Hi, we want to add a tabletop companion robot for older people living alone. Their families keep asking for something friendlier than a tablet: it listens, turns its head to whoever is talking, comes a little closer across the table, and does video calls, news, music and simple games on a 7-inch touchscreen. I'd like one obvious button on the chest, two stubby arms that people pose by hand, and a head that notices being stroked. Speech has to be clear for people who don't hear well. We sell it, a contract factory builds it, 20,000 a year. Aim for 120 dollars packed at the factory gate, so that it can sell below 350.

Keep it under 340 mm tall, 270 mm wide whichever way the head faces, and 1.8 kg, so that a frail person can move it. The head should reach 70 degrees to either side within 2 seconds, and about 0.1 m/s is plenty on the table. It must stop at the table's edge by itself, and cope with tables that aren't quite flat. Plan for 4 hours away from the socket at an average of 4 W, charging from an ordinary 5 V USB-C phone charger.

People won't be gentle. They'll press the screen with 3 N, anywhere on the picture and with the head turned, and it mustn't tip. They'll lean on top of the head with 50 N, push the arms and the button with 30 N, twist the head by hand and pick the whole thing up by it. None of that may break anything. It lives indoors, in the dry, with household dust.

The designer's answer:

Axes: x to the side, y backward from the neck axis, heights from the table.

**What the table and the hands demand**

The screen sets the head's size and puts the 3 N press high up, while the mass limit keeps the robot light. Tipping therefore rules the layout. The other cases are 50 N on the crown, a forced head, and lifting by the head. At 20,000 a year, moulds pay for nearly every plastic piece.

**1. A head that turns but doesn't nod**

A standard 165 x 100 mm display gives an oval head 240 mm wide. Its face leans back 15 degrees for a seated viewer. A nod loses: tilting 10 degrees lowers a point of the head's floor 40 mm from the pivot by 40 x sin 10° = 7 mm, and the shoulders are 1.2 mm away. It would need a longer neck and another drive. 

**2. A stance for presses on the screen**

Two driven tyres stand at the back (x ±50.5, y 54) and two ball castors at the front (x ±51, y -39). I put the centre of mass 3 mm ahead of the neck.

- Press on the picture's top row, head ahead: the 17.0 N weight acts 57 mm ahead of the tyres, and the press has a net lever of 226 mm. It tips at 17.0 x 57 / 226 = 4.3 N.
- Head turned 80 degrees, press on the picture's top corner: about 17.0 x 51 / 226 = 3.8 N.

The alternative, the same tyres with a single castor in the middle of the front (y -53), would never rock on an uneven table. But its slanting sides pass 21 mm from the centre of mass: with the head turned 80 degrees it tips at about 17.0 x 21 / 190 = 1.9 N, so it loses.

A harder push must make the robot slide, not fall. Heels under the base, 77 mm behind the centre of mass, would hold only 17.0 x 77 / 88 = 15 N at the button on a mat that grips. So a round foot of 1.5 mm aluminium, 262 mm wide, is screwed under the tray. Its sixteen felt glides hang 2.5 mm above the table, at least 125 mm from the centre of mass all round; its screw heads clear the table by 1.3 mm. Leaning on to the felt costs up to 8 mm of that. Pushed at the top of an arm, 100 mm up, the robot then tips only above a friction of about 117 / 100 = 1.2. With the button this high, standing fast is out of reach, since even 1.8 kg on a foot reaching 135 mm out holds only 17.7 x 135 / 88 = 27 N at the button.

**3. Wheels that don't hang on their gearboxes**

A 50 N lean on the crown acts 13.5 mm behind the neck. It puts 50 x (13.5 + 39) / 93 / 2 = 14 N on each tyre, besides the 3 N of standing. On a bare motor shaft, the gearbox would carry that 10.5 mm out. Each wheel instead runs on two 6.5 mm journals in greased split bearings between tray and cover. The motor floats and passes torque only.

Rolling needs about 0.05 x 17.0 / 2 x 0.02 = 0.0085 N m a wheel, and the small gear motors are rated at 0.045. At 60 rpm a 40 mm tyre runs at 0.126 m/s. The tyre's crown spans a hollow, so that it gives on an uneven table.

**4. A neck that survives being twisted**

A 30 rpm gear motor drives an 80-tooth gear through a 20-tooth pinion: 7.5 rpm, or 45 degrees a second. I estimate 0.1 N m for friction and starting; the drive gives 0.21 at the head. A spring of about 22 N holds six detents together, and they should slip at about 0.33 N m, before teeth break.

Two ball bearings, 6805 above and 6804 below, stand 16 mm apart, middle to middle. A level 3 N push at the screen's middle loads the upper one with 3 x 130 / 16 = 24 N. Their size comes from the cable bore: 11 mm, so that the harness passes with its plug on. Machined seats would cost money on every robot. Nine moulded crush ribs per seat and per journal grip each ring instead, which serves the cost aim.

The clutch spring also keeps the bearings on their shoulders. Lifted by the head, the robot hangs about 10 N on the neck, less than the spring's force.

**5. One flat face over screen, camera and microphones**

The face is 2 mm hard-coated acrylic, cut flat by laser: it keeps the sheet's scratch-resistant surface and needs no mould. Black double-sided tape behind it hides the edges and fixes it to the rim. One ABS bracket presses display, camera and microphones forward and carries the main board. Copper foils inside the crown and cheeks feel a hand through the shell.

**6. Four hours, low down**

Two 18650 cells in parallel hold 3.7 x 5.2 = 19.2 Wh against 4 x 4 = 16 Wh. One cell would last 2.4 hours. The pack lies in the base, where its mass helps the stance.

**7. Seeing the edge first**

Eight infrared sensors look down, two near every ball and tyre. The front ones lead the balls by 20 mm, which is 160 ms at full speed. The rear ones lead the tyres by only 14 mm, so it reverses slowly.

**8. Speech, arms and button**

A 40 mm speaker has its own closed box of about 65 cm³ and faces a grille in the back. Each arm is a pod on an 8 mm stub, held by a squeezed rubber ring and free to swing 30 degrees each way. The 15 mm button works a tactile switch.

**How the pieces are made**

- Shells, head rim, tray, deck, pods and speaker box: ABS, injection moulded. The walls of shells, rim, tray and deck are 2.4 mm, with draft and rounded inside corners.
- Wheels, clutch gear, thrust ring and power slider: moulded acetal, because they slide. The spring retainer is acetal too.
- Neck spindle: PA6-GF30, moulded, for stiffness round the cable bore.
- Tyres: natural rubber; microphone boots: silicone; both pressed in moulds.
- Motor plate, heat spreader and foot plate: stamped. The foot's rim is rounded for the hands.
- Bought: display, touch glass, Android module, camera, microphones, speaker, motors, bearings, castors, battery, sensors and connectors.
- Four sizes of thread-forming screw keep the contract line simple.

**Leads**

Display, touch and camera tails stay in the head. One ten-wire harness runs down the spindle, tied at heights of 137 and 56 mm, with 81 mm between to twist. Loops let the face and the rear shell be plugged before they close.

**Assembly and service**

1. Fit castors, the foot with its glides, edge sensors, wheel drives and base board to the tray.
2. Fix the spindle in the open head shell. Push on the deck with its upper bearing and thrust ring, then the lower bearing, clutch and neck drive.
3. Build up the face, plug it and close the head.
4. Screw the deck to the tray and tie the harness.
5. Fit the front shell with button and lights, then the pods, then the rear shell with the speaker.
6. Fit battery and door. The door's four screws are underneath, so the pack is changed without opening the body.

**Check against the brief**

- Height and width: met, about 305 and 262 mm. The round foot is the widest part; the turning head stays within 125 mm of the neck axis.
- Mass: not shown. The estimated 1.73 kg, of which the foot is 0.13 kg, is only 4% under 1.8 kg; confirm the bought parts' masses and weigh the first build.
- 7-inch touchscreen, chest button and hand-posed arms: met. USB-C charging at 5 V: met.
- Turning to whoever talks: to be tested, with two microphones 72 mm apart and the motors running. Video calls, news, music and games: the hardware is drawn, the software isn't shown.
- Four hours at 4 W: not shown. Converter losses and use take about 88% of a new pack, but the charge left at the 3.2 V cut-off has to be read from the cells' discharge curve. A worn pack will fall short and must be changed.
- Head turn: range met, 80 degrees. 70 degrees take 1.6 s at no-load speed; to be tested under load.
- Travel speed: 0.126 m/s without load; to be tested.
- 3 N on the screen: met by calculation, 3.8 N at the worst corner and turn. With the head turned, 2.7 N may already swivel the robot on its castors. A level push on the cheek of a fully turned head may lift it at about 3 N.
- 50 N on the crown, 30 N on arms and button: to be tested. The robot should slide from a hard push, to be tested on mats. On one with a friction above about 126 / 88 = 1.4, the button's 30 N still topples it: the foot, 126 mm behind the centre of mass once it leans, holds about 17.0 x 126 / 88 = 24 N there. Unless the buyer, still to be asked, rules out mats with a friction above about 1.2, where the arms' tops already tip it, the button must come down to 17.0 x 126 / 30 = 71 mm and the arms' tops to 17.0 x 117 / 30 = 66 mm. The button's load ends on its switch, since the button's skirt never reaches the board. The switch must be rated for 30 N, or the skirt's 1.4 mm gap cut to just under the 1.0 mm travel, if the switch is shown to close before that.
- Twisting and lifting by the head: to be tested, above all the clutch's slip torque and the end stops, which take a hand's twist without the clutch's help.
- Clear speech: missed. The speaker faces away from the listener, and the body shades the high tones that tell consonants apart. Before release it must move behind a grille in the front; room for its box near the chest board has to be worked out. The model doesn't have this yet.
- Table edge, uneven tables and stroking: to be tested. An edge met aslant leaves as little as 6 mm forward and 3.3 mm in reverse, measured square to the edge.
- Dust: the wheel wells are closed above, but the neck has only an overlapping collar and no seal; to be tested.
- 120 dollars: not costed; parts, moulds and assembly have to be quoted and added up before release. Crush ribs, small standard motors, a standard display and no nod serve it.

The castors' small balls stay an open point. They suit a bare table: the edge of a 1 mm mat can stop them. Larger balls are needed, unless the buyer is content with bare tables. The wide foot has its price too: where the robot has stopped at a table's edge, the foot hangs over it and holds nothing on that side, so a hard push that way can still send the robot over. After a stop, the controller must move it away from a front edge by at least 130 - 59 = 71 mm and from a rear one by 130 - 68 = 62 mm, plus what it ran on while stopping.

design.py (build123d, millimetres) builds the pieces and their assembly, and ends with product, the parts list, where each made piece names the folder of its shop programs. Its other words: bodies: what moves as one, the first standing still; joins: how the copies of a body hold; joints: a tree, each at 0 in the pose drawn; holds_by: the pair that keeps a setting, or hand, or load; stops: copies that meet at the end of a range; couples: gears, screws, belts and cables; followers: pushed along until they touch; rolls: how it runs on the floor; cables: drawn only; order: each copy with the way it comes from, and how far; show: about six seconds of the product at work; slack: loose by nature, but captive; along: threaded on before the wire is fixed; in_place: wound, tied or threaded where it sits; carries: the load of its use; yearly: how many are made in a year; spec: the ratings, loads, sizes and flows of such a product; drives: what moves each axis. Part 1 of 4:

FILE: design.py
"""Tabletop companion robot: a turning head with a 7 inch touchscreen on a bell-shaped body with two hand-set pods and two hidden wheels."""

import functools
import math

from build123d import *
from build123d.topology import SkipClean


# Mouldings and their screws
WALL = 2.4  # shells, tray and deck
PLATE = 2  # brackets, ears and webs
RIB, TUBE_WALL = 1.6, 1.4
DRAFT, LEAST_DRAFT, WELL_DRAFT = 0.6, 0.52, 1  # ribs and bosses; short bores; deep screw wells
LEAN = 1.5  # draft of the shells at their seams
TONGUE, TONGUE_IN, TONGUE_PLAY = 2, 1.3, 0.25  # lap at a seam: length, depth under the skin, play
BOSS, PILOT, CLEAR = 5.5, 2.05, 2.9  # for 2.6 mm thread-forming screws
SMALL_BOSS, SMALL_PILOT, SMALL_CLEAR = 4.8, 1.75, 2.5  # for 2.2 mm screws
LEAD = 0.4  # lead-in chamfers
ROOT_R, RIB_R, TIGHT_R, SEAT_R = 0.8, 0.6, 0.5, 0.4  # inside radii: of walls and bosses, of thin ribs, in narrow gaps, and where a square part sits in the corner
SHUT_LEAN = 3  # of faces on which the mould's halves shut
BOARD = 1.6
BOARD_HOLE = 2.9

# Bought units, from their data sheets
ELECTRET_MIC_D = 6  # diameter of the can
ELECTRET_MIC_H = 2.7  # height of the can, without terminals and cloth (0.2)
ELECTRET_MIC_FELT = 4.4  # diameter of the dust cloth
ELECTRET_MIC_PORT = 0.8  # sound hole under the cloth
ELECTRET_MIC_PITCH = 2.2  # between the terminals
ELECTRET_MIC_PAD = 1.3  # solder pad
ELECTRET_MIC_PAD_T = 0.2  # how far the solder stands out behind
ELECTRET_MIC_PIN_D = 0.4  # pin diameter (a capsule without pins: within the solder)
ELECTRET_MIC_PIN_L = 0.2  # how far the pins stand out behind (without pins: the solder's height)
SPEAKER_FRAME_W = 40  # frame's width, both ways
SPEAKER_FRAME_DEEP = 18  # depth behind the flange
SPEAKER_FRAME_CUT = 37  # cut-out
SPEAKER_FRAME_PITCH = 33  # between the screw holes, both ways
SPEAKER_FRAME_HOLE = 3.2  # screw hole
SPEAKER_FRAME_TRAY = 8  # basket depth
SPEAKER_FRAME_MAG = 30  # magnet diameter
SPEAKER_FRAME_MAG_T = 6  # magnet thickness
SPEAKER_FRAME_MAG_ID = 14  # magnet's hole
SPEAKER_FRAME_PLATE = 2  # thickness of each steel plate at the magnet
SLIDE_SWITCH_L = 8.6  # body length along the travel
SLIDE_SWITCH_W = 4.4  # body width
SLIDE_SWITCH_H = 4.5  # body height, along the lever
SLIDE_SWITCH_TURN = 90  # 0: lever up from the board, 90: lever level with the board
SLIDE_SWITCH_MID = 2.2  # height of the body's middle above the board
SLIDE_SWITCH_LEVER = 4  # how far the lever stands out
SLIDE_SWITCH_LEVER_X = 2  # lever size along the travel
SLIDE_SWITCH_LEVER_Y = 1.5  # lever size across
SLIDE_SWITCH_TRAVEL = 2  # travel from one position to the next
SLIDE_SWITCH_WAYS = 2  # positions
SLIDE_SWITCH_PINS = [[-2, 0], [0, 0], [2, 0]]  # pins' places on the board, x and y
SLIDE_SWITCH_PEGS = [-4.1, 4.1]  # x of the frame's solder legs, if it has them
SLIDE_SWITCH_PIN = 0.6  # pin width

# Head. Its own frame has the middle of the face at the origin, y up the face and z out of it; depths run back from the face.
FACE_AT, FACE_TILT = (0, -50, 217), 15
HEAD_FULL = 2.35  # exponent of its oval sections
FACE_A, FACE_B, FACE_PLAY = 107, 83, 0.4
PANEL_T, MASK_T = 2, 0.2  # the clear sheet, and the black tape behind it
FACE_T = PANEL_T + MASK_T
LIP = 1.5  # of the rim, round the face panel
LIP_A, LIP_B = FACE_A + LIP, FACE_B + LIP
HEAD_A, HEAD_B = 120, 97
HEAD_SEAM = 30
HEAD_DEEP, RIM_CURVE, BACK_CURVE = 145, 1.7, 2.7
HEAD_FLOOR = 115  # height of the flat over the shoulders
SCREEN_W, SCREEN_H = 154, 86
# Mask, so that all of it shows from 30 degrees with lens and display at the ends of their play
WINDOW, SIGHT, GASKET_HOLE = ((SCREEN_W + 2 * border, SCREEN_H + 2 * border) for border in (2.5, 2.8, 1.5))
WINDOW_R = 1
CAMERA_AT, CAMERA_WINDOW = (0, 76), 5
MIC_AT = [(-36, 70), (36, 70)]
MIC_SLOT, MIC_PORT = (6, 2), 1.5  # the left port is a slot; the right one is a pinhole
LEDGE = FACE_T + WALL  # depth of the back of the rim's front plate
SENSOR_W, SENSOR_H, SENSOR_T, SENSOR_PLAY = 164, 99, 1.1, 0.1  # touch sensor
DISPLAY_W, DISPLAY_H, DISPLAY_T, DISPLAY_PLAY = 165, 100, 3.5, 0.3  # standard 7 inch module
DISPLAY_Y, DISPLAY_FRAME = -2.5, 2  # its border is 4.5 at the top and 9.5 at the tail; the bracket bears this far inside its edge
GASKET_T, GASKET_GAP, GASKET_R = 1.5, 1, 2
DISPLAY_FRONT = LEDGE + GASKET_GAP
DISPLAY_BACK = DISPLAY_FRONT + DISPLAY_T
FENCE, DISPLAY_FENCE = 3, 4  # heights of the walls that locate camera and microphones, and the display
TAIL_W = 60  # gap for the display's and the touch sensor's tails
CAMERA_W, CAMERA_T, CAMERA_BARREL = 8.5, 3, 7  # standard 8.5 mm module
CAMERA_PAD, CAMERA_FOAM, CAMERA_GAP = 7, 3, 2  # foam disc behind it: diameter, thickness free and fitted
CAMERA_POST = LEDGE + CAMERA_T + CAMERA_GAP
BOOT_D, BOOT_H, BOOT_FACE, BOOT_GRIP, BOOT_LIP, BOOT_SQUEEZE = 8.5, 4.6, 1.3, 0.4, 0.3, 0.6
BOOT_SEAT = LEDGE + BOOT_H - BOOT_SQUEEZE
MIC_BACK = LEDGE + BOOT_FACE + ELECTRET_MIC_H
BRACKET_AT, BRACKET_W, BRACKET_H = 12.5, 188, 106
BRACKET_SCREWS = [(side * x, y) for x, y in ((89, -30), (89, 30), (26, 72)) for side in (-1, 1)]  # the last pair stands between camera and microphones
BRACKET_PINS = [(-89, 0), (89, 12)]
HEAD_SCREWS = [(x, y) for x in (-76, 76) for y in (-62, 62)]
HEAD_BOSS, HEAD_WELL = 24, 6.6  # depth of the rim's bosses, width of the wells
FLOOR_RIB_X, FLOOR_RIB_H, FLOOR_RIB_FROM = 27, 6, 45  # ribs beside the spindle's flange
VENT_AT, VENT, VENT_PITCH, VENTS = (0, -22), (26, 2.2), 6, 9
MAIN_AT, MAIN_W, MAIN_H = 19.5, 116, 80  # main board
MAIN_SCREWS = [(x, y) for x in (-54, 54) for y in (-36, 36)]
MAIN_SOCKETS = {"neck": (10, -40, -13, 90), "left microphone": (2, -26, 34, 0), "right microphone": (2, -38, 34, 0),
                "crown pad": (2, 14, 34, 0), "left pad": (2, 51, 12, 90), "right pad": (2, -51, 22, 90)}  # ways, x, y, angle
MAIN_TAILS = {"display": (30, -1, -34.5, 180), "touch": (6, -18, -33.5, 0), "camera": (24, 19.5, -33.5, 0)}
AERIAL_SOCKET = (34, -15)
MODULE_W, MODULE_T = 40.5, 2.8  # LCC smart module
SPREADER_W, SPREADER_L, SPREADER_FIN, SPREADER_T, SPREADER_R, SPREADER_HOLE = 46, 42, 16, 1, 1, 3
ANTENNA, ANTENNA_AT = (12, 42, 0.3), 32  # its middle's depth: it keeps 19 mm from the display's metal
FIN_X, FIN_T, FIN_L, FIN_TIP = -92.5, 1.2, 47, 39  # the bracket's wall that carries it
PAD_DEPTHS, PAD_SPREAD, PAD_T = (44, 70), 12, 0.2  # touch pads: from and to a depth, degrees each way

# Body. A shell's own frame has y up from the table and z out from the seam. Rows: height, half width, half depth, fullness of the flanks.
BELL = [(18, 94, 83, 2.6), (23, 96, 86, 2.7), (31, 95, 87, 3.3), (46, 91, 87, 4), (72, 83, 83, 4.5),
        (87, 78, 78, 4.3), (98, 74, 72, 3.9), (108, 69, 64, 3.3), (116, 63, 55, 2.9)]
BELL_FULL = 2.5  # fullness of front and back
BELL_BACK = [(height, half, BELL[3][2], 5) for height, half, _, _ in BELL[:4]] + BELL[4:]  # the back is fuller and runs straight down, round the wheels
SKIRT, NECK_GAP, ROOF_DRAFT = 19, 1.2, 0.7
SKIRT_CHAMFER, SKIRT_FLARE, SKIRT_SPLAY = 0.4, 12, (0.8, 40)  # inside the skirt: width, angle, and how much it widens over what length toward the seam
SHOULDER = HEAD_FLOOR - NECK_GAP
BELLY = [(42, 88, 74, 2.4), (52, 87, 77, 2.4), (68, 83, 79, 2.4), (87, 77, 75, 2.4),
         (98, 73, 69, 2.4), (108, 69, 60, 2.4), (117, 63, 50, 2.4)]  # the chest, sunk in its bevel
CHEST_EDGE = [(0, 38), (20, 38), (38, 41), (50, 48), (57, 63), (61, 82), (64, 99), (62, 116)]  # outer edge of the chest's bevel, one side
CHEST_FOOT = [(0, 51), (17, 51), (33, 53), (43, 58), (49, 67), (54, 83), (58, 100), (57, 116)]  # its inner edge
EYE_AT, EYE_D = 107, 2.5
SHELL_SCREWS = {"deck": (57, 94), "tray": (82, 31)}  # x each way and height
FRONT_SCREW_X = 73  # two more in the tray's ears hold the front shell by itself
EAR_Y, EAR_W, SHELL_WELL = 31, 9.6, 7.2
BUTTON_AT, CHEST_BOARD_AT = 88, 53
BEZEL_D, BEZEL_WALL, BEZEL_PLAY = 25, 1.4, 0.2
BEZEL_H, BEZEL_SLOPE, BEZEL_CURVE = 23, 24, 160  # its face: height over the chest board, lean, radius across
BUTTON_D, BUTTON_PROUD = 15, 0.5
BAR_X, BAR_L, BAR_W, BAR_FLANGE = 21, 14, 3, 0.6
BEZEL_WING = BAR_W + 2 * (BAR_FLANGE + BEZEL_WALL) + BEZEL_PLAY
BEZEL_L = 2 * BAR_X + BAR_L + BEZEL_WING - BAR_W
LAMP_NOTCH = (6, 6, 2)
CHEST_SCREWS = [(-37, 0), (37, 0)]
CHEST_BOARD_OUTLINE = [(-42, -14), (42, -14), (42, 8), (14, 8), (14, 21.4), (-14, 21.4), (-14, 8), (-42, 8)]
CHEST_SOCKET = (6, 23, -9.5, 0)
KEY_W, KEY_FREE, KEY_BODY, KEY_TRAVEL = 6, 5, 3.5, 1.3  # 6 x 6 x 5 tactile switch with a rubber dome
KEY_PRELOAD, BUTTON_GAP = 0.3, 1.4  # the dome holds the button out against the bezel; the button's skirt clears the board
KEY_H, BUTTON_TRAVEL = KEY_FREE - KEY_PRELOAD, KEY_TRAVEL - KEY_PRELOAD
SPEAKER_AT, SPEAKER_SEAT = 68, 70
SPEAKER_FLANGE, SPEAKER_RIM = 0.8, 2  # heights of the speaker's flange and of its card ring
SPEAKER_SCREWS = [(x * SPEAKER_FRAME_PITCH / 2, y * SPEAKER_FRAME_PITCH / 2) for x in (-1, 1) for y in (-1, 1)]
SPEAKER_FOAM, SPEAKER_FOAM_BORE, SPEAKER_GAP, SPEAKER_MOUTH = 3, 33, 2, 35
BOX_H, BOX_W, BOX_DEEP, BOX_R, BOX_BORE, BOX_WELL, BOX_LIP = 44, 84, 28, 6, 37.2, 5.6, 1.5  # about 65 cm3 of air behind the speaker
SPEAKER_BACK = SPEAKER_SEAT - SPEAKER_GAP - SPEAKER_RIM
GRILLE_SLOTS, GRILLE_PITCH, GRILLE_W = (16, 26, 30, 32, 30, 26, 16), 4.4, 2.2

# Pods. A pod's own frame has the pivot at the origin, y up its length and z out from the flank. Rows: height, inset from the widest outline.
POD_AT, POD_TILT, POD_SWING = (80, 84), 18, 30
POD_A, POD_B, POD_DROP, POD_FULL, POD_WALL = 26, 31, 15, 2.3, 1.8
POD_BASE = [(0, 3.5), (1, 2), (3, 0.5), (5, 0)]
POD_BAND = [(5, 0), (10, 1), (13, 3), (15.5, 6)]
POD_CAP = [(16, 6.5), (17.5, 9), (19, 13.5), (19.7, 18), (20, 23)]
POD_LAND, POD_LIP_PLAY = 2, 0.25  # the band's top is cut back to this width, so that it ends blunt; the cap's lip enters it
POD_SCREW, POD_BOSS = (0, -28), 4.2
STUB_D, STUB_PLAY, COLLAR_D, COLLAR_L = 8, 0.3, 24, 3.9
LUG_W, LUG_R, LUG_H = 3, 10.2, 2
RING_CORD, RING_GAP, WASHER = 1.5, 1.2, (3.7, 11, 0.8)  # O-ring 8 x 1.5, greased and squeezed by a fifth, and ISO 7093 washer
SHIM, SEAT_LEAN, SEAT_RAMP = (8, 14, 0.5), 0.08, (2, 0.6)  # DIN 988 shim between ring and shells; the draft of its seat, and the ramp that it rides up at the seam
STUB_L = COLLAR_L + SEAT_LEAN + SHIM[2] + RING_GAP

# Base tray, in the robot's frame. Rows: height, half width, depth of the front, depth of the back
TRAY = [(5, 78, 67, 78.6), (7, 81, 70, 79), (13, 86, 75, 80.2), (18, 89, 78, 81.2), (22, 91, 80, 82)]
TRAY_FULL, TRAY_LAND = (2.5, 3.3), 0.6  # fullness of front and back; its rim is cut back to an upright land
UNDERSIDE = TRAY[0][0]
FLOOR = UNDERSIDE + WALL
POST_X, POST_YS = 46, (-19, 16)
POSTS = [(side * POST_X, y) for side in (-1, 1) for y in POST_YS]
POST_JOINT, POST_SOCKET, POST_WELL, SPIGOT_D, SPIGOT_L = 58, 4, 5.6, 5.6, 9
# It stands on two tyres at the back and two ball castors at the front, as far out as the base hides them. A press on the screen loads the tyres.
AXLE, AXLE_Y, TRACK = 20, 54, 101
WHEEL_D, TYRE_W, RIM_D, RIM_FLANGE, TYRE_STRETCH = 2 * AXLE, 8, 36, 1, 1.4
# The tyre's crown spans a hollow. It sinks 0.5 mm under the robot, about what its stretch adds, so that both tyres bear on a warped base or table
TYRE_CROWN, TYRE_SHOULDER, TYRE_BEAD, TYRE_HOLLOW, TREADS, TREAD = 2.4, 1, 1, 0.9, 24, 0.4
DOGS, DOG_W, DOG_PLAY = 6, 5, 0.2  # lugs on the tyre's side, in notches of the outer flange
MOTOR_X, WELL_X, WELL_R = 40, (44.5, 56.5), 21.8  # gearbox front, inside of the wheel well
JOURNAL_D, JOURNAL_L, JOURNAL_PLAY, HUB_D, HUB_PLAY = 6.5, 3.5, 0.2, 8.5, 0.25  # each wheel runs in a greased split bearing on either side
SADDLE_W, MOTOR_PLAY = 10.5, 0.3  # the motor floats in its cradle and passes torque only
COVER_SCREWS, COVER_EAR, HOOD_BEVEL, HOOD_SLOPE = [(21, -10.4), (62, 9.5)], 7.2, 2.5, 25
# A hard push sets the robot on the rim of its foot, whose glides let it slide before it can tip
FOOT_D, FOOT_T, FOOT_R = 262, 1.5, 4
FOOT_HALF = [(30, -45), (30, -95), (70, -70), (95, -30), (95, -10), (62, -10), (62, 32), (95, 32), (70, 70), (24, 96), (24, 63)]  # its opening leaves four tabs under the tray, 6 mm clear of the edge sensors
FOOT_HOLE = FOOT_HALF + [(-x, y) for x, y in FOOT_HALF[::-1]]
FOOT_SCREWS = [(side * x, y) for side in (-1, 1) for x, y in ((18, -51), (67, 0), (67, 22), (13, 68))]
GLIDE, GLIDE_R, GLIDE_COUNT = (10, 4, 1), 128, 16
GLIDE_LIFT = UNDERSIDE - FOOT_T - GLIDE[2]
BALL_D, BALLS = 15, [(-51, -39), (51, -39)]
CASTOR_CUP, CASTOR_H, CASTOR_LIP, CASTOR_STEM, CASTOR_STEM_L = 24, 21.5, 16.4, 6, 15  # standard 15 mm ball castor with an M6 stem
CASTOR_PLAY, CASTOR_HOLE, CASTOR_WASHER, CASTOR_NUT = 0.6, 6.5, (6.4, 12, 1.6), (10, 5.2)  # its well; ISO 7089 washer and ISO 4032 nut
EDGE_AT = {"front": (42, -59, 198), "flank": (73, -22, 85), "side": (71, 44, 280), "rear": (36, 68, 175)}  # x, y, angle on the right; one on each side of each ball and tyre
EDGE_SCREW, EDGE_LIFT, EDGE_WALL = 8.3, 4, 1.2  # its face is near the table and stands out of the tray, so that no wall sends its light back
EDGE_HEAD, EDGE_BOARD = (10.2, 5.8, 7), (-5.5, 10.8, 8)  # TCRT5000; its board: from, to, width
EDGE_SEAT = EDGE_LIFT + EDGE_HEAD[2]
PACK = (38, 69, 19)  # two 18650 cells side by side
BAY_Y, BAY_W, BAY_L, PACK_ROOM, BAY_GATE = 2, 39, 80, 70, 24  # crosswise and open downward; beyond the pack is room for its plug and lead
PACK_Y = (PACK_ROOM - BAY_L) / 2
DOOR_W, DOOR_R, DOOR_PLAY, DOOR_RIM, DOOR_WELL = 57, 3, 0.3, 1.2, 5.6
DOOR_NOTCH = (8, 1, 1.9)  # in the tray: a nail lifts the door there, and the stub of its gate lies in it
DOOR_SEAT, DOOR_BOSS, DOOR_SCREWS = FLOOR + PLATE, 8.5, [(x, y) for x in (-23.5, 23.5) for y in (-20, 20)]
PAD_W, PAD_L, PAD_FOAM, PAD_GAP = 14, 34, 4, 2.8
BAY_ROOF = FLOOR + PAD_GAP + PACK[2]
BASE_BOARD_AT = 33
BASE_HALF = [(6, 3), (6, -14), (40, -14), (40, 19), (35, 24), (35, 57), (26, 66), (26, 83)]  # notched for the harness's post and for the leads from below
BASE_OUTLINE = BASE_HALF + [(-x, y) for x, y in BASE_HALF[::-1]]
BASE_SCREWS, BASE_RESTS = [(-30, 28), (30, 28), (0, 72)], [(-29.5, -4), (29.5, -4)]
BASE_SOCKETS = {"neck": (10, 0, 7.5, 0), "left wheel": (6, -22, 16.5, 0), "right wheel": (6, 22, 16.5, 0), "home": (3, -19, -9.5, 0), "chest": (6, 19, -9.5, 0),
                "speaker": (2, -17, 25, 0), "neck motor": (6, 15, 28, 90),
                **{f"{row} {hand} edge": (3, side * x, y, turn) for hand, side in (("left", -1), ("right", 1))
                   for row, x, y, turn in (("front", 33.5, -9.5, 0), ("flank", 22, -1, 0), ("side", 22, 7.5, 0), ("rear", 12, -1, 90))}}
BATTERY_SOCKET = (5, -35.8, BAY_Y, 90)  # it hangs under the board, into the bay
PLUGS = {"PH": (2, 3.9, 4.5, 6, 8), "ZH": (1.5, 3, 3.5, 4.5, 5.6)}  # JST series: pitch, length beyond the pins, width, height of the socket, height with its plug
SMALL_PLUGS = ("neck", "left microphone", "right microphone", "chest")  # ZH: the first three leads pass a closed bore, and the chest's must not fit a motor's socket
USB_AT, USB, USB_WINDOW = (-10, 80.2), (9, 7, 3.3), (13, 7.4, 1)  # USB-C socket, and room for the largest hood of its plug, 12.35 x 6.5
SWITCH_AT, SWITCH_WINDOW = (10, 80.4), (8, 4)
SLIDER, SLIDER_FLANGE, SLIDER_FOOT, SLIDER_L, SLIDER_PRESS = (5, 3.2), (11, 4, 1.1), 2.5, 5.6, 0.06  # knob on the switch's lever
SWITCH_PIN_HOLE, SWITCH_PEG_HOLE = 0.9, 1.5

HEAD_TURN, HEAD_STOP = 80, 85
DECK, DECK_W, DECK_L, DECK_RIB, DECK_RIB_H, SEAT_WALL = 106, 104, 76, 30, 11, 2.2
# Two bearings, whose clearance lets the head tilt by 0.07 degree at most. The clutch spring keeps both on their shoulders; the upper passes the lower one's journal without touching it.
BEARINGS, BEARING_W, BEARING_SPREAD = {"upper": (25, 37), "lower": (20, 32)}, 7, 16  # 6805 and 6804: bore, outside
BEARING_AT = DECK - BEARING_W
LOWER_AT = BEARING_AT - BEARING_SPREAD
RACE, SEAT_LIP = 1.9, 1.5  # width of a ring's face; the outer rings alone are held
THRUST_D, THRUST_R, THRUST_RIM, THRUST_GAP, THRUST_PLAY, NECK_COLLAR, NECK_HOLE = 60, 24.6, 2.6, 0.35, 0.45, 65, 66
THRUST_SCREWS = [(THRUST_R * math.cos(math.radians(a)), THRUST_R * math.sin(math.radians(a))) for a in (30, 150, 270)]
FLANGE_D, FLANGE_BOSS, FLANGE_SCREWS = 48, 8, [(x, y) for x in (-13.5, 13.5) for y in (-13.5, 13.5)]
SHOULDER_D, SHAFT_D, CABLE_BORE, SHAFT_DRAFT = 28, 19.8, 11, 0.7
CRUSH_RIBS, CRUSH_D, CRUSH, SEAT_PLAY = 9, 1.2, 0.24, 0.2  # ribs in each bearing's seat and on its journal: their number, thickness and grip, and the play between them
KEYWAY_W, KEYWAY_R, KEYWAY_PLAY = 4, 7.8, 0.2
STOP_W, STOP_R, STOP_AT, STOP_TOP, STOP_BLOCK = 4, 21.5, 109, 112.3, (12, 3.6)
MODULE, GEAR_TEETH, PINION_TEETH, BACKLASH = 0.6, 80, 20, 0.2
CENTRES = MODULE * (GEAR_TEETH + PINION_TEETH) / 2
GEAR_AT, GEAR_W, GEAR_HUB = LOWER_AT - 4, 5, 23.4
DETENTS, DETENT_R, DETENT_H, DETENT_LAND, DETENT_SLOPE = 6, (12.4, 16.6), 0.8, 1, 30
CLUTCH_D, CLUTCH_T, SPRING_PILOT = 35, 2.2, 22.3
FLAG_R, FLAG_ARC, FLAG_T = 31.5, 90, 1.5  # the flag shades the sensor over one whole half of the travel, so that the way home is always known
# 22 N. With grease on detents, keys, hub, bore and teeth the clutch slips at 0.33 N m, or 4.4 N at the screen's edge; the gearbox bears 1 N m at the head.
SPRING_D, SPRING_WIRE, SPRING_COILS, SPRING_L, SPRING_FREE = 26, 1.6, 2.5, 11, 23
SPINDLE_END = GEAR_AT - CLUTCH_T - SPRING_L
RETAINER_SCREWS = [(-7.6, 0), (7.6, 0)]
MOUNT_AT, MOUNT_T, MOUNT_W, MOUNT_L, MOUNT_R, MOUNT_SCREWS = GEAR_AT - 3.5, 1, 13, 46, 2, [(-17, CENTRES), (17, CENTRES)]
KEEPER_D, KEEPER_GAP = 6.8, 0.5  # tube over the pinion, which keeps it on its shaft
HARNESS_D, TIE_W, TIE_T, TIE_LOCK = 4.2, 2.5, 1, (4.5, 4, 4.5)  # ten wires of 26 AWG; cable ties 2.5 x 100
TIE_POST, TIE_HEAD, TIE_PLAY = (HARNESS_D, 3), (8, 2), 0.4  # each lies round a flat post, between its T head and the rib behind it
TIES = {"base": (-0.5, 56), "head": (-16.8, 137)}  # y of the post, height of the tie
HOME_AT, HOME_R, HOME_SCREWS = GEAR_AT + 3.5, 34, [(-8, 0), (8, 0)]

# N20 gear motor
N20_W, N20_H, N20_GEARS, N20_CAN, N20_BACK = 12, 10, 9, 15, 32
N20_SHAFT, N20_FLAT, N20_SHAFT_L, N20_BOSS, N20_BOSS_H, N20_APART = 3, 2.5, 10, 4, 0.8, 9
BORE_PLAY, BORE_LEAD, BORE_RIB = 0.08, 0.5, (0.6, 3, 0.04)  # its D shaft slides into wheel and pinion; a rib in the pinion: thickness, length, grip
COVER_TAIL = MOTOR_X - N20_GEARS - N20_CAN + 1

FOOT = (Align.CENTER, Align.CENTER, Align.MIN)
HANG = (Align.CENTER, Align.CENTER, Align.MAX)


def tan(degrees):
    return math.tan(math.radians(degrees))


def sin(degrees):
    return math.sin(math.radians(degrees))


def cos(degrees):
    return math.cos(math.radians(degrees))


FACE = Plane(FACE_AT, x_dir=(1, 0, 0), z_dir=(0, -cos(FACE_TILT), sin(FACE_TILT))).location
IN_HEAD = FACE.inverse()
FRONT = Plane.XZ.location
REAR = Rot(0, 0, 180) * FRONT
HEM = Plane((0, SKIRT, 0), z_dir=(0, 1, -tan(ROOF_DRAFT)))  # the skirt's lower face, in a shell's frame
CHEST = FRONT * Pos(0, BUTTON_AT, CHEST_BOARD_AT)
BAY = Pos(0, BAY_Y) * Rot(0, 0, 90)
HOME = Rot(0, 0, -FLAG_ARC / 2) * Pos(0, -HOME_R)
SIDES = [Rot(0, 0, 180), Rot(0, 0, 0)]  # left, right
DRIVES = [Pos(0, AXLE_Y) * side for side in SIDES]
GLIDES = [Rot(0, 0, 360 * k / GLIDE_COUNT) * Pos(0, GLIDE_R) for k in range(GLIDE_COUNT)]
EDGES = {f"{row} {hand} edge": Pos(side * x, y) * Rot(0, 0, 90 + side * (angle - 90)) for hand, side in (("left", -1), ("right", 1)) for row, (x, y, angle) in EDGE_AT.items()}


# Drafted features. Each has its named size at the tip and widens toward the root; subtracted, it is a hole or pocket with its floor at the tip.

def level(edges, z):
    """Those of the edges that lie at that height."""
    return edges.filter_by(lambda edge: all(abs((edge @ t).Z - z) < 0.01 for t in (0, 0.5, 1)))


def upright(edges):
    """Those that run along the pull."""
    return edges.filter_by(lambda edge: abs((edge @ 1 - edge @ 0).Z) > 0.8 * edge.length)


def eased(feature, root, tip, foot=0, nose=0):
    """The feature with a fillet round its foot, where it stands on a flat face, and with the edges of its tip rounded."""
    with BuildPart() as part:
        add(feature)
        if nose:
            fillet(level(part.edges(), tip), nose)
        if foot:
            with Locations((0, 0, root)):
                ground = Cylinder(200, 1, align=HANG if tip > root else FOOT)
            fillet(level(part.edges(), root).sort_by(SortBy.LENGTH)[:-1], foot)
            add(ground, mode=Mode.SUBTRACT)
    return part.part


def posts(places, d, root, tip, mode=Mode.ADD, draft=DRAFT, foot=0, nose=0, seam=20):
    radii = (d / 2 + abs(tip - root) * tan(draft), d / 2)
    with BuildPart(mode=Mode.PRIVATE) as post:
        with Locations((0, 0, (root + tip) / 2)):
            Cone(*(radii if tip > root else radii[::-1]), abs(tip - root), rotation=(0, 0, seam))
    with Locations(*places):
        add(eased(post.part, root, tip, foot, nose), mode=mode)


def holes(places, d, start, end):
    with Locations(*[(x, y, (start + end) / 2) for x, y in places]):
        Cylinder(d / 2, abs(end - start), mode=Mode.SUBTRACT)


def pilots(places, mouth, floor, d=PILOT, mode=Mode.SUBTRACT):
    """Cored holes for thread-forming screws, with their lead-in."""
    posts(places, d - abs(floor - mouth) * tan(0.5), mouth, floor, mode, LEAST_DRAFT)
    posts(places, d - LEAD, mouth, mouth + math.copysign(2 * LEAD, floor - mouth), mode, 45)


def drafted(outline, root, tip, mode=Mode.ADD, draft=DRAFT, foot=0, nose=0):
    """The outline, as it is at the root, drawn to the tip."""
    with BuildPart() as prism:
        extrude(outline, amount=abs(tip - root), taper=draft)
    add(eased(Pos(0, 0, root) * (prism.part if tip > root else prism.part.mirror(Plane.XY)), root, tip, foot, nose), mode=mode)


def blocks(spans, root, tip, mode=Mode.ADD, r=0, foot=0, nose=0):
    """Ribs, walls and pockets, each (x0, x1, y0, y1)."""
    grown = abs(tip - root) * tan(DRAFT)
    for x0, x1, y0, y1 in spans:
        with BuildSketch() as outline:
            with Locations(((x0 + x1) / 2, (y0 + y1) / 2)):
                Rectangle(abs(x1 - x0) + 2 * grown, abs(y1 - y0) + 2 * grown)
            if r:
                fillet(outline.vertices(), r + grown)
        drafted(outline.sketch, root, tip, mode, foot=foot, nose=nose)


def around(x, y, w, h):
    return x - w / 2, x + w / 2, y - h / 2, y + h / 2


def both_sides(spans):
    return [(side * x0, side * x1, y0, y1) for side in (-1, 1) for x0, x1, y0, y1 in spans]


def spots(frames, places):
    """Where those places of each frame lie in plan."""
    return [tuple((frame * Pos(x, y)).position)[:2] for frame in frames for x, y in places]


def turned(profile, mode=Mode.ADD):
    """A profile of (radius, z), revolved."""
    with BuildSketch(Plane.XZ) as section:
        with BuildLine():
            Polyline(*profile, close=True)
        make_face()
    revolve(section.sketch, axis=Axis.Z, mode=mode)


def crush_ribs(r, root, tip):
    """Round ribs whose middles lie on that radius, each pointed at its tip as a lead-in."""
    point = tip + math.copysign(CRUSH_D, root - tip)
    with BuildPart(mode=Mode.PRIVATE) as rib:
        turned([(0, root), (CRUSH_D / 2, root), (CRUSH_D / 2, point), (CRUSH_D / 5, tip), (0, tip)])
    with PolarLocations(r, CRUSH_RIBS):
        add(rib.part)


# Sculpted bodies

def blend(rows, t):
    """The row at t, on smooth curves through the given rows."""
    def rate(k):
        a, b = rows[max(k - 1, 0)], rows[min(k + 1, len(rows) - 1)]
        return [(v - u) / (b[0] - a[0]) for u, v in zip(a, b)]
    k = max([0] + [i for i, row in enumerate(rows[:-1]) if row[0] <= t])
    h = rows[k + 1][0] - rows[k][0]
    s = (t - rows[k][0]) / h
    return [(1 + 2 * s) * (1 - s) ** 2 * a + s * (1 - s) ** 2 * h * p + s * s * (3 - 2 * s) * b + s * s * (s - 1) * h * q
            for a, b, p, q in zip(rows[k], rows[k + 1], rate(k), rate(k + 1))]


def inward(rows, t, inset):
    """The same, with half width and half depth taken in by a wall of that thickness."""
    row, below, above = blend(rows, t), blend(rows, t - 1), blend(rows, t + 1)
    return [v - inset * math.hypot(1, (above[i] - below[i]) / 2) * (i in (1, 2)) for i, v in enumerate(row)]


def steps(start, end, count):
    return [start + (end - start) * k / count for k in range(count + 1)]


def oval_point(a, b, full, angle):
    reach = (abs(cos(angle)) ** full + abs(sin(angle)) ** full) ** (-1 / full)
    return a * reach * cos(angle), b * reach * sin(angle)


def oval(a, b, full, z=0, y=0):
    points = [Vector(*oval_point(a, b, full, angle), z) + Vector(0, y) for angle in steps(-90, 270, 32)[:-1]]
    return Face(Wire([Edge.make_spline(points, periodic=True, parameters=list(range(33)))]))


def rim_size(depth, inset=0):
    def size(d, lip, widest):
        t = d / HEAD_SEAM
        return widest - tan(LEAN) * (HEAD_SEAM - d) - (widest - lip - tan(LEAN) * HEAD_SEAM) * max(1 - t, 0) ** RIM_CURVE
    return [size(depth, *ends) - inset * math.hypot(1, size(depth + 1, *ends) - size(depth, *ends)) for ends in ((LIP_A, HEAD_A), (LIP_B, HEAD_B))]


@functools.cache
def rim_body(inset=0):
    """The head in front of its seam; with an inset, the room behind the rim's front plate."""
    start, end = (FACE_T + inset, HEAD_SEAM + TONGUE + 1) if inset else (0, HEAD_SEAM + TONGUE)
    with BuildPart() as body:
        loft([oval(*rim_size(d, inset), HEAD_FULL, -d) for d in steps(start, end, 8)])
    return body.part


def back_row(angle, inset=0):
    """Depth, half width and half height of the back of the head, from the seam (0) to the pole (90)."""
    size, depth = oval_point(1, HEAD_DEEP - HEAD_SEAM - inset, BACK_CURVE, angle)
    return HEAD_SEAM + depth, *((half - inset - depth * tan(LEAN)) * size for half in (HEAD_A, HEAD_B))


def head_floor(inset=0):
    return Plane(IN_HEAD * Pos(0, 0, HEAD_FLOOR + inset))


@functools.cache
def back_body(inset=0):
    with BuildPart() as body:
        loft([oval(a, b, HEAD_FULL, -d) for d, a, b in (back_row(angle, inset) for angle in steps(-1 - inset / 4, 84, 16))])
        split(bisect_by=head_floor(inset), keep=Keep.TOP)
    return body.part


def bell_depth(x, height, rows=BELL):
    """How far the bell stands out from its seam."""
    _, a, b, flank = blend(rows, height)
    return b * (1 - (abs(x) / a) ** BELL_FULL) ** (1 / flank)


def bell_section(rows, height, inset, past):
    _, a, b, flank = inward(rows, height, inset)
    fine = []
    for angle in steps(0, 180, 720):
        out = (b + past) * abs(sin(angle)) ** (2 / flank) * (0 < angle < 180)
        fine.append(Vector((a - (out - past) * tan(LEAN)) * math.copysign(abs(cos(angle)) ** (2 / BELL_FULL), cos(angle)), height, out - past))
    run = [0]
    for p, q in zip(fine, fine[1:]):
        run.append(run[-1] + (q - p).length)
    points = [fine[0]]
    for s in steps(0, run[-1], 20)[1:-1]:
        k = max(i for i, r in enumerate(run) if r <= s)
        points.append(fine[k] + (fine[k + 1] - fine[k]) * ((s - run[k]) / (run[k + 1] - run[k])))
    ways = [Vector(-tan(LEAN), 0, way) * (run[-1] / 20) for way in (1, -1)]
    curve = Edge.make_spline(points + [fine[-1]], ways, parameters=list(range(21)), scale=False)
    return Face(Wire([curve, Edge.make_line(fine[-1], fine[0])]))


@functools.cache
def bell_loft(inset, half):
    """Half of the bell, reaching a little past its seam, skirt and shoulders."""
    rows, chest = {"front": BELL, "chest": BELLY, "back": BELL_BACK}[half], half == "chest"
    with BuildPart() as body:
        loft([bell_section(rows, h, inset, TONGUE + 1 + inset / 2) for h in steps(rows[0][0] - inset / 4, rows[-1][0] - 1 + chest, 16 - 6 * chest)])
    return body.part


@functools.cache
def skirt_mouth(chest):
    """What the chamfer takes off the skirt's inner edge. It widens toward the seam, so that the mould's halves shut on a slope all along it."""
    with BuildPart() as room:
        add(bell_loft(WALL, "front" if chest else "back"))
        split(bisect_by=HEM, keep=Keep.TOP)
    edge, (splay, reach) = room.faces().sort_by(Axis.Y)[0].edges().sort_by(SortBy.LENGTH)[-1], SKIRT_SPLAY
    outward = HEM.z_dir * math.copysign(1, (edge @ 0).X)
    sections = []
    for rise in (-6, 5):
        widths = [(t, SKIRT_CHAMFER - rise * tan(SKIRT_FLARE) + splay * max(1 - (edge @ t).Z / reach, 0) ** 2) for t in steps(0, 1, 30)]
        points = [edge @ t + HEM.z_dir * rise + outward.cross(edge % t) * width for t, width in widths]
        sections.append(Face(Wire([Edge.make_spline(points, parameters=list(range(31))), Edge.make_line(points[-1], points[0])])))
    with BuildPart() as mouth:
        loft(sections, ruled=True)
    return mouth.part


def chest_wire(points):
    both = [Vector(-p.X, p.Y, p.Z) for p in points[:0:-1]] + points
    return Wire([Edge.make_spline(both, parameters=list(range(len(both)))), Edge.make_line(both[-1], both[0])])


@functools.cache
def chest_hollow(inset=0):
    """What the sunk chest and its bevel take off the bell."""
    def spread(outline, surface):
        rows = [(k, *p) for k, p in enumerate(outline)]
        rows = [(-1, -outline[1][0], outline[1][1]), *rows]
        return [Vector(x, h, bell_depth(x, h, surface)) for _, x, h in (blend(rows, t) for t in steps(0, len(outline) - 1, 14))]
    behind = Vector(0, 0, -1.3 * inset)
    edge, foot = spread(CHEST_EDGE, BELL), spread(CHEST_FOOT, BELLY)
    outer = [e + behind + (e - f) * 0.4 for e, f in zip(edge, foot)]
    inner = [f + behind + (f - e).normalized() * (3 + inset) for e, f in zip(edge, foot)]
    wires = [[Vector(p.X, p.Y, 120) for p in outer], outer, inner, [Vector(p.X, p.Y, 4) for p in inner]]
    with BuildPart() as hollow:
        add(Solid.make_loft([chest_wire(w) for w in wires], ruled=True))
        add(bell_loft(inset, "chest"), mode=Mode.SUBTRACT)
    return hollow.part


@functools.cache
def bell_body(inset=0, chest=False):
    with BuildPart() as body:
        add(bell_loft(inset, "front" if chest else "back"))
        split(bisect_by=Plane((0, SHOULDER - inset, 0), z_dir=(0, 1, tan(ROOF_DRAFT))), keep=Keep.BOTTOM)
        if not inset:
            split(bisect_by=HEM, keep=Keep.TOP)
        if chest:
            add(chest_hollow(inset), mode=Mode.SUBTRACT)
    return body.part


def bell_room(chest):
    """The room inside a shell, rounded under the shoulders and behind the chest's bevel."""
    with BuildPart() as room:
        add(bell_body(WALL, chest))
        fillet(room.edges().filter_by(lambda edge: (edge @ 0.5).Z > 0 and (edge @ 0.5).Y > SKIRT), WALL / 2)
    return room.part


def tray_oval(z, a, front, back):
    points = [Vector(*oval_point(a, (front, back)[0 < angle < 180], TRAY_FULL[0 < angle < 180], angle), z) for angle in steps(-90, 270, 48)[:-1]]
    return Face(Wire([Edge.make_spline(points, periodic=True, parameters=list(range(49)))]))


@functools.cache
def tray_body(inset=0):
    with BuildPart() as body:
        loft([tray_oval(z, a, front, back - inset) for z, a, front, back in (inward(TRAY, z, inset) for z in steps(UNDERSIDE + inset, TRAY[-1][0] + inset / 4, 6))])
    return body.part


def pod_oval(height, inset):
    return oval(POD_A - inset, POD_B - inset, POD_FULL, height, -POD_DROP)


def pod_body(rows, wall=0, start=0, end=0):
    """A pod's skin between its first and last row, or the room within a wall; start and end move the ends."""
    sizes = [(h, POD_A - inset, POD_B - inset) for h, inset in rows]
    with BuildPart() as body:
        loft([oval(a, b, POD_FULL, h, -POD_DROP) for h, a, b in (inward(sizes, t, wall) for t in steps(rows[0][0] + start, rows[-1][0] + end, 6))])
    return body.part


def cap_dome(wall=0):
    with BuildPart() as dome:
        loft([pod_oval(h - wall, inset) for h, inset in POD_CAP])
    return dome.part


# Head

def face_plate(thick):
    """The face's oval with the microphones' ports."""
    extrude(oval(FACE_A, FACE_B, HEAD_FULL), amount=thick, dir=(0, 0, -1))
    with BuildSketch() as ports:
        with Locations(MIC_AT[0]):
            SlotOverall(*MIC_SLOT)
        with Locations(MIC_AT[1]):
            Circle(MIC_PORT / 2)
    extrude(ports.sketch, amount=-thick, mode=Mode.SUBTRACT)


def make_face_panel():
    """One clear lens over screen and camera, cut from hard-coated sheet."""
    with BuildPart() as panel:
        face_plate(PANEL_T)
    return panel.part


def make_face_mask():
    """Black double-sided tape behind the lens: it holds the lens on the rim's ledge, and hides all but picture and camera."""
    with BuildPart() as mask:
        face_plate(MASK_T)
        with BuildSketch():
            RectangleRounded(*WINDOW, WINDOW_R)
            with Locations(CAMERA_AT):
                Circle(CAMERA_WINDOW / 2)
        extrude(amount=-MASK_T, mode=Mode.SUBTRACT)
    return mask.part


TAIL_GAP = around(0, DISPLAY_Y - SENSOR_H / 2 - 2, TAIL_W, 4)


def make_head_rim():
    window, sensor = ((w + 2 * DISPLAY_PLAY, h + 2 * DISPLAY_PLAY) for w, h in ((DISPLAY_W, DISPLAY_H), (SENSOR_W, SENSOR_H)))
    fence, pocket = -LEDGE - FENCE, CAMERA_W + 0.3
    with BuildPart() as boss:
        posts([(0, 0)], BOSS, -LEDGE, -HEAD_BOSS, seam=50)
        blocks([around(0, 0, 13, 1.2)], -LEDGE, -BRACKET_AT - 3, r=SEAT_R)  # gussets
        fillet(upright(boss.edges(Select.NEW)), ROOT_R)
    with BuildPart() as rim:
        add(rim_body())
        add(eased(rim_body(WALL), -HEAD_SEAM, -LEDGE, nose=RIB), mode=Mode.SUBTRACT)
        extrude(oval(FACE_A + FACE_PLAY, FACE_B + FACE_PLAY, HEAD_FULL), amount=FACE_T, dir=(0, 0, -1), mode=Mode.SUBTRACT)  # ledge for the face panel
        with BuildSketch(Plane.XY.offset(-HEAD_SEAM)):  # the tongue is what this leaves
            Rectangle(3 * HEAD_A, 3 * HEAD_B)
            add(oval(HEAD_A - TONGUE_IN, HEAD_B - TONGUE_IN, HEAD_FULL), mode=Mode.SUBTRACT)
        extrude(amount=-2 * TONGUE, mode=Mode.SUBTRACT)
        blocks([around(0, DISPLAY_Y, window[0] + 2 * RIB, window[1] + 2 * RIB)], -LEDGE, -LEDGE - DISPLAY_FENCE, r=1.5, foot=RIB_R)
        blocks([around(*CAMERA_AT, pocket + 2.4, pocket + 2.4)], -LEDGE, fence, r=1.5)
        posts(MIC_AT, BOOT_D + 2.4, -LEDGE, fence)
        # a web between the touch glass's pocket and the display's takes the gasket's push
        blocks([around(0, DISPLAY_Y, *window)], -LEDGE - DISPLAY_FENCE, -LEDGE, Mode.SUBTRACT)
        blocks([around(0, DISPLAY_Y, *sensor)], -FACE_T, -FACE_T - SENSOR_T - SENSOR_PLAY, Mode.SUBTRACT)
        blocks([around(0, 0, *SIGHT)], -LEDGE, -FACE_T, Mode.SUBTRACT, r=WINDOW_R)
        blocks([TAIL_GAP], -LEDGE - DISPLAY_FENCE, -FACE_T, Mode.SUBTRACT)
        blocks([around(*CAMERA_AT, pocket, pocket), around(0, CAMERA_AT[1] - 5, 6, 4)], fence, -LEDGE, Mode.SUBTRACT)
        posts(MIC_AT, BOOT_D - 0.2, fence, -LEDGE, Mode.SUBTRACT)
        holes([CAMERA_AT], CAMERA_BARREL + 0.3, -FACE_T, -LEDGE)
        holes(MIC_AT, MIC_PORT, -FACE_T, -LEDGE)
        posts(BRACKET_SCREWS, BOSS, -LEDGE, -BRACKET_AT, foot=RIB_R)
        posts(BRACKET_PINS, 2.8, -LEDGE, -BRACKET_AT - PLATE - 1, foot=RIB_R)
        with Locations(*HEAD_SCREWS):
            add(eased(boss.part, -LEDGE, -HEAD_BOSS, RIB_R))
        pilots(BRACKET_SCREWS, -BRACKET_AT, -LEDGE + 0.6)
        pilots(HEAD_SCREWS, -HEAD_BOSS, -LEDGE)
    return rim.part


NECK_IN_HEAD = Plane(IN_HEAD * Pos(0, 0, HEAD_FLOOR + WALL / 2) * Rot(-FACE_TILT, 0, 0))


def neck_holes():
    """The spindle's hole with the notch for its lug, and four screw holes. They run with the face, the way the mould's slide draws"""
    with BuildPart() as cutter:
        with BuildSketch(NECK_IN_HEAD):
            Circle(SHOULDER_D / 2 + 0.15)
            Rectangle(STOP_W + 0.4, STOP_R + 0.2, align=(Align.CENTER, Align.MIN))
            with Locations(*[(x, y * cos(FACE_TILT)) for x, y in FLANGE_SCREWS]):
                Circle(CLEAR / 2 + 0.2)
        extrude(amount=3 * WALL, both=True)
    return cutter.part


def make_head_shell():
    tube = HEAD_WELL + 2 * TUBE_WALL
    with BuildPart() as tubes:
        posts(HEAD_SCREWS, tube + 2 * (HEAD_SEAM + 5 - HEAD_BOSS) * tan(WELL_DRAFT), -HEAD_DEEP, -HEAD_SEAM - 5, draft=WELL_DRAFT)
        add(back_body(WALL / 2), mode=Mode.INTERSECT)
        posts(HEAD_SCREWS, tube, -HEAD_SEAM - 5, -HEAD_BOSS, draft=WELL_DRAFT)
    with BuildPart() as ribs:
        blocks([around(side * FLOOR_RIB_X, -HEAD_B + 15, 1, 40) for side in (-1, 1)], -HEAD_DEEP, -FLOOR_RIB_FROM)
        split(bisect_by=head_floor(WALL + FLOOR_RIB_H), keep=Keep.BOTTOM)
        add(back_body(WALL / 2), mode=Mode.INTERSECT)
    with BuildPart() as shell:
        add(back_body())
        add(back_body(WALL), mode=Mode.SUBTRACT)
        split(bisect_by=Plane.XY.offset(-HEAD_SEAM), keep=Keep.BOTTOM)
        rebate = TONGUE_IN - TONGUE_PLAY
        extrude(oval(HEAD_A - rebate, HEAD_B - rebate, HEAD_FULL, -HEAD_SEAM), amount=TONGUE + TONGUE_PLAY, dir=(0, 0, -1), mode=Mode.SUBTRACT)
        add(tubes.part)
        fillet(shell.edges(Select.NEW), ROOT_R)
        add(ribs.part)
        fillet(shell.edges(Select.NEW).filter_by(lambda edge: edge.length > FLOOR_RIB_H), ROOT_R)
        posts(HEAD_SCREWS, HEAD_WELL, -HEAD_DEEP, -HEAD_BOSS - PLATE, Mode.SUBTRACT, WELL_DRAFT)
        holes(HEAD_SCREWS, CLEAR, -HEAD_BOSS, -HEAD_BOSS - PLATE)
        with BuildSketch(Plane.XY.offset(-HEAD_DEEP)):  # vents
            with Locations(VENT_AT):
                with GridLocations(VENT_PITCH, 0, VENTS, 1):
                    SlotOverall(*VENT, rotation=90)
        extrude(amount=12, mode=Mode.SUBTRACT)
        add(neck_holes(), mode=Mode.SUBTRACT)
    return shell.part


# Body

def pod_frame(side):
    """On a shell: a pod's pivot, z out along it and y out of the seam."""
    return Plane((side * POD_AT[0], POD_AT[1], 0), x_dir=(-sin(POD_TILT), side * cos(POD_TILT), 0), z_dir=(side * cos(POD_TILT), sin(POD_TILT), 0))

def pod_face(side):
    """The face of a pod's collar, which leans for draft."""
    frame = pod_frame(side)
    return Plane(frame.origin, x_dir=frame.x_dir, z_dir=frame.z_dir + frame.y_dir * tan(ROOF_DRAFT))


def seam_outline(inset, gap):
    """The seam's outline under the skin, broken off round the pods' collars."""
    flank = [(a, h) for h, a, _, _ in (inward(BELL, h, inset) for h in steps(SKIRT + 4 - gap, SHOULDER - inset, 16))]
    with BuildSketch() as outline:
        with BuildLine():
            Spline(*flank)
            Polyline(flank[-1], (0, flank[-1][1]), (0, flank[0][1]), flank[0])
        make_face()
        with Locations(POD_AT):
            Circle(COLLAR_D / 2 + 2 - gap, mode=Mode.SUBTRACT)
        mirror(about=Plane.YZ)
    return outline.sketch


def shell_screws():
    return [(side * x, h) for x, h in SHELL_SCREWS.values() for side in (-1, 1)]


def front_screws():
    return [(side * FRONT_SCREW_X, SHELL_SCREWS["tray"][1]) for side in (-1, 1)]


def neck_passage():
    with BuildPart() as passage:
        with Locations(Location((0, SHOULDER, 0), (90, 0, 0))):
            Cylinder(NECK_HOLE / 2, 4 * WALL)
    return passage.part


def pod_passage(side):
    """The bore for a pod's stub, and the sector that its lug swings in."""
    frame = pod_frame(side)
    with BuildPart() as passage:
        add(Solid.make_cylinder((STUB_D + STUB_PLAY) / 2, 3 * COLLAR_L, frame.offset(-2 * COLLAR_L)))
        with BuildSketch(frame.offset(1)) as sector:
            Polygon((0, 0), *[(-side * 12 * cos(a), 12 * sin(a)) for a in (-POD_SWING, 0, POD_SWING)], align=None)
            for a in (-POD_SWING, POD_SWING):
                Rectangle(12, LUG_W, rotation=a + 90 + 90 * side, align=(Align.MIN, Align.CENTER))
            Circle(LUG_R + 0.4, mode=Mode.INTERSECT)
        extrude(sector.sketch, amount=LUG_H + 1.3, dir=-frame.z_dir)
    return passage.part


def shell_openings():
    """Half of the neck opening and of each pod's collar."""
    add(neck_passage(), mode=Mode.SUBTRACT)
    for side in (-1, 1):
        frame = pod_frame(side)
        with BuildSketch(pod_face(side)) as collar:
            Circle(COLLAR_D / 2)
            split(bisect_by=Plane.XZ, keep=Keep.BOTTOM)
        extrude(collar.sketch, amount=COLLAR_L - 1, dir=-frame.z_dir)
        with BuildSketch(pod_face(side)) as seat:  # for the shim; it runs out into the wall
            Rectangle(COLLAR_D - 2, COLLAR_D, align=(Align.CENTER, Align.MIN))
        extrude(Pos(frame.z_dir * -COLLAR_L) * seat.sketch, amount=1.2, dir=frame.z_dir)
        with BuildSketch(Plane(frame.origin - frame.z_dir * COLLAR_L, x_dir=frame.y_dir, z_dir=frame.x_dir)) as ramp:
            long, deep = SEAT_RAMP
            Polygon((-long, -deep), (2 * long, -deep), (-long, 2 * deep), align=None)
        extrude(ramp.sketch, amount=SHIM[1] / 2 + 0.5, both=True, mode=Mode.SUBTRACT)
        add(pod_passage(side), mode=Mode.SUBTRACT)


def bezel_outline(grown=0):
    with BuildSketch() as outline:
        Circle(BEZEL_D / 2 + grown)
        SlotOverall(BEZEL_L + 2 * grown, BEZEL_WING + 2 * grown)
    return outline.sketch


def make_front_shell():
    chest_screws = [(x, y + BUTTON_AT) for x, y in CHEST_SCREWS]
    boss_end = EAR_Y + PLATE
    with BuildPart() as bosses:
        posts(shell_screws() + front_screws(), BOSS, 80, boss_end)
        posts(chest_screws, BOSS, 80, CHEST_BOARD_AT + PLATE)
        add(bell_body(WALL / 2, True), mode=Mode.INTERSECT)
    with BuildPart() as shell:
        add(bell_body(0, True))
        fillet(shell.edges().sort_by_distance((0, CHEST_FOOT[0][1], bell_depth(0, CHEST_FOOT[0][1], BELLY)))[0], WALL / 2)  # foot of the chest's bevel
        add(bell_room(True), mode=Mode.SUBTRACT)
        add(skirt_mouth(True), mode=Mode.SUBTRACT)
        split(bisect_by=Plane.XY.offset(-TONGUE), keep=Keep.TOP)
        with BuildSketch():  # the tongue is what this leaves
            Rectangle(300, 300)
            add(seam_outline(TONGUE_IN, 0), mode=Mode.SUBTRACT)
        extrude(amount=-2 * TONGUE, mode=Mode.SUBTRACT)
        add(bosses.part)
        fillet(shell.edges(Select.NEW), ROOT_R)
        for x, h in shell_screws():
            pilots([(x, h)], boss_end, bell_depth(abs(x) + BOSS / 2, h, BELLY if h > CHEST_FOOT[0][1] else BELL) - WALL)
        pilots(front_screws(), boss_end, boss_end + 12)
        pilots(chest_screws, CHEST_BOARD_AT + PLATE, CHEST_BOARD_AT + 11.5)
        shell_openings()
        extrude(Pos(0, BUTTON_AT, CHEST_BOARD_AT) * bezel_outline(BEZEL_PLAY), amount=40, dir=(0, 0, 1), mode=Mode.SUBTRACT)
        holes([(0, EYE_AT)], EYE_D, CHEST_BOARD_AT, 80)
    return shell.part


def rear_windows():
    """Grille, charging port and switch slot"""
    top = BASE_BOARD_AT + BOARD
    with BuildSketch() as windows:
        for k, long in enumerate(GRILLE_SLOTS):
            with Locations((0, SPEAKER_AT + (k - len(GRILLE_SLOTS) // 2) * GRILLE_PITCH)):
                SlotOverall(long, GRILLE_W)
        with Locations((-USB_AT[0], top + USB[2] / 2)):
            RectangleRounded(*USB_WINDOW)
        with Locations((-SWITCH_AT[0], top + SLIDE_SWITCH_MID)):
            RectangleRounded(*SWITCH_WINDOW, 1)
    return windows.sketch


def make_rear_shell():
    speaker_screws = [(x, y + SPEAKER_AT) for x, y in SPEAKER_SCREWS]
    tube = SHELL_WELL + 2 * TUBE_WALL
    with BuildPart() as seat:
        posts([(0, SPEAKER_AT)], SPEAKER_MOUTH + 2 * RIB, 95, SPEAKER_SEAT)
        posts([(0, SPEAKER_AT)], SPEAKER_MOUTH - 0.5, SPEAKER_SEAT, 95, Mode.SUBTRACT)
        posts(speaker_screws, BOSS, 95, SPEAKER_BACK + SPEAKER_FLANGE)
        add(bell_body(WALL / 2), mode=Mode.INTERSECT)
    with BuildPart() as tubes:
        posts(shell_screws(), tube + 2 * (EAR_Y + 5) * tan(WELL_DRAFT), 80, 5, draft=WELL_DRAFT)
        add(bell_body(WALL / 2), mode=Mode.INTERSECT)
        posts(shell_screws(), tube, 5, -EAR_Y, draft=WELL_DRAFT)
    with BuildPart() as shell:
        add(bell_body())
        add(bell_room(False), mode=Mode.SUBTRACT)
        add(skirt_mouth(False), mode=Mode.SUBTRACT)
        split(bisect_by=Plane.XY, keep=Keep.TOP)
        extrude(seam_outline(TONGUE_IN - TONGUE_PLAY, 0.5), amount=TONGUE + TONGUE_PLAY, dir=(0, 0, 1), mode=Mode.SUBTRACT)
        for fitting, radius in ((tubes, ROOT_R), (seat, TIGHT_R)):
            add(fitting.part)
            fillet(shell.edges(Select.NEW), radius)
        posts(shell_screws(), SHELL_WELL, 80, PLATE - EAR_Y, Mode.SUBTRACT, WELL_DRAFT)
        holes(shell_screws(), CLEAR, -EAR_Y, PLATE - EAR_Y)
        for x, h in speaker_screws:
            pilots([(x, h)], SPEAKER_BACK + SPEAKER_FLANGE, bell_depth(x, h, BELL_BACK) - WALL)
        shell_openings()
        extrude(Pos(0, 0, SPEAKER_SEAT) * rear_windows(), amount=30, dir=(0, 0, 1), mode=Mode.SUBTRACT)
    return shell.part


def chest_face(rise=0):
    """Trims the part to the bezel's leaning, curved face, in the frame of the chest board."""
    with Locations(Pos(0, 0, BEZEL_H + rise) * Rot(-BEZEL_SLOPE, 0, 0) * Pos(0, 0, -BEZEL_CURVE)):
        Cylinder(BEZEL_CURVE, 80, rotation=(90, 0, 0), mode=Mode.INTERSECT)


def bezel_body(grown):
    posts([(0, 0)], BEZEL_D + 2 * grown - 0.3, 0, BEZEL_H + 8, draft=LEAST_DRAFT)
    with BuildSketch() as wings:
        SlotOverall(BEZEL_L + 2 * grown + 0.2, BEZEL_WING + 2 * grown + 0.3)
    drafted(wings.sketch, 0, BEZEL_H + 8, draft=LEAST_DRAFT)


def make_chest_bezel():
    with BuildPart() as room:
        bezel_body(-BEZEL_WALL)
        chest_face(-PLATE)
    with BuildPart() as bezel:
        bezel_body(0)
        fillet(upright(bezel.edges(Select.NEW)), BEZEL_WALL / 2)
        chest_face()
        with BuildSketch():  # ears
            SlotCenterToCenter(2 * CHEST_SCREWS[1][0], BEZEL_WING + 2)
        extrude(amount=PLATE)
        add(room.part, mode=Mode.SUBTRACT)
        with BuildSketch():
            Circle(BUTTON_D / 2 + 0.25)
            with Locations((-BAR_X, 0), (BAR_X, 0)):
                SlotOverall(BAR_L + 0.3, BAR_W + 0.3)
            with Locations(*CHEST_SCREWS):
                Circle(CLEAR / 2)
        extrude(amount=BEZEL_H + 8, mode=Mode.SUBTRACT)
    return bezel.part


def make_chest_button():
    skirt, top = BEZEL_D - 2 * BEZEL_WALL - 0.9, BEZEL_H + 8
    with BuildPart() as guide:
        posts([(0, 0)], skirt, BUTTON_GAP, top, draft=LEAST_DRAFT)
        blocks([around(skirt / 2, 0, 3.2, 3.2)], BUTTON_GAP, top)  # key in the bezel's wing
        chest_face(-PLATE)
    with BuildPart() as wide:
        posts([(0, 0)], skirt - 2 * BEZEL_WALL, BUTTON_GAP, top, draft=LEAST_DRAFT)
        chest_face(-PLATE - RIB)
    with BuildPart() as narrow:
        posts([(0, 0)], BUTTON_D - 2 * BEZEL_WALL, BUTTON_GAP, top)
        chest_face(BUTTON_PROUD - PLATE)
    with BuildPart() as stem:
        posts([(0, 0)], 3, top, KEY_H)
        chest_face(-1)
    with BuildPart() as button:
        posts([(0, 0)], BUTTON_D - 0.1, 8, top)
        chest_face(BUTTON_PROUD)
        fillet(button.faces().sort_by(Axis.Z)[-1].edges(), 0.6)
        add(guide.part)
        add([wide.part, narrow.part], mode=Mode.SUBTRACT)
        add(stem.part)
    return button.part


def light_bar(x):
    """A light guide that stands on the chest board over its lamp, shut in by the bezel."""
    with BuildPart() as nose:
        with BuildSketch():
            with Locations((x, 0)):
                SlotOverall(BAR_L, BAR_W)
        extrude(amount=BEZEL_H + 4)
        chest_face(0.3)
    with BuildPart() as bar:
        with BuildSketch() as outline:
            with Locations((x, 0)):
                SlotOverall(BAR_L + 2 * BAR_FLANGE, BAR_W + 2 * BAR_FLANGE)
        drafted(outline.sketch, 0, BEZEL_H + 4, draft=LEAST_DRAFT)
        chest_face(-PLATE)
        add(nose.part)
        with Locations((x, 0)):
            Box(*LAMP_NOTCH, align=FOOT, mode=Mode.SUBTRACT)
    return bar.part


def make_green_bar():
    return light_bar(-BAR_X)


def make_orange_bar():
    return light_bar(BAR_X)


# Pods

def make_pod_base():
    top = POD_BASE[-1][0]
    with BuildPart() as base:
        add(pod_body(POD_BASE))
        extrude(pod_oval(top, POD_WALL + 0.25), amount=1.5, dir=(0, 0, 1))  # lip that locates the band
        loft([pod_oval(POD_WALL, POD_WALL + 2), pod_oval(top + 1.5, POD_WALL + 1.35)], mode=Mode.SUBTRACT)
        posts([(0, 0)], STUB_D - 0.1, 0, -STUB_L, draft=LEAST_DRAFT)
        chamfer(base.edges().group_by(Axis.Z)[0], 0.3)
        with BuildSketch():
            Rectangle(LUG_W, LUG_R, align=(Align.CENTER, Align.MAX))
            Circle(LUG_R, mode=Mode.INTERSECT)
        extrude(amount=-LUG_H)
        posts([(0, 0)], BOSS + 1, POD_WALL, POD_BOSS)
        posts([POD_SCREW], BOSS + 3, POD_WALL, POD_BOSS)
        posts([(0, 0)], CLEAR, POD_BOSS, -STUB_L, Mode.SUBTRACT)
        holes([POD_SCREW], BOSS, 0, POD_BOSS - POD_WALL)
        holes([POD_SCREW], CLEAR, 0, POD_BOSS)
    return base.part


def pod_land():
    top, inset = POD_BAND[-1]
    with BuildPart() as land:
        loft([pod_oval(top - rise, inset + POD_LAND - rise * tan(LEAN)) for rise in (2, 0)], ruled=True)
    return land.part
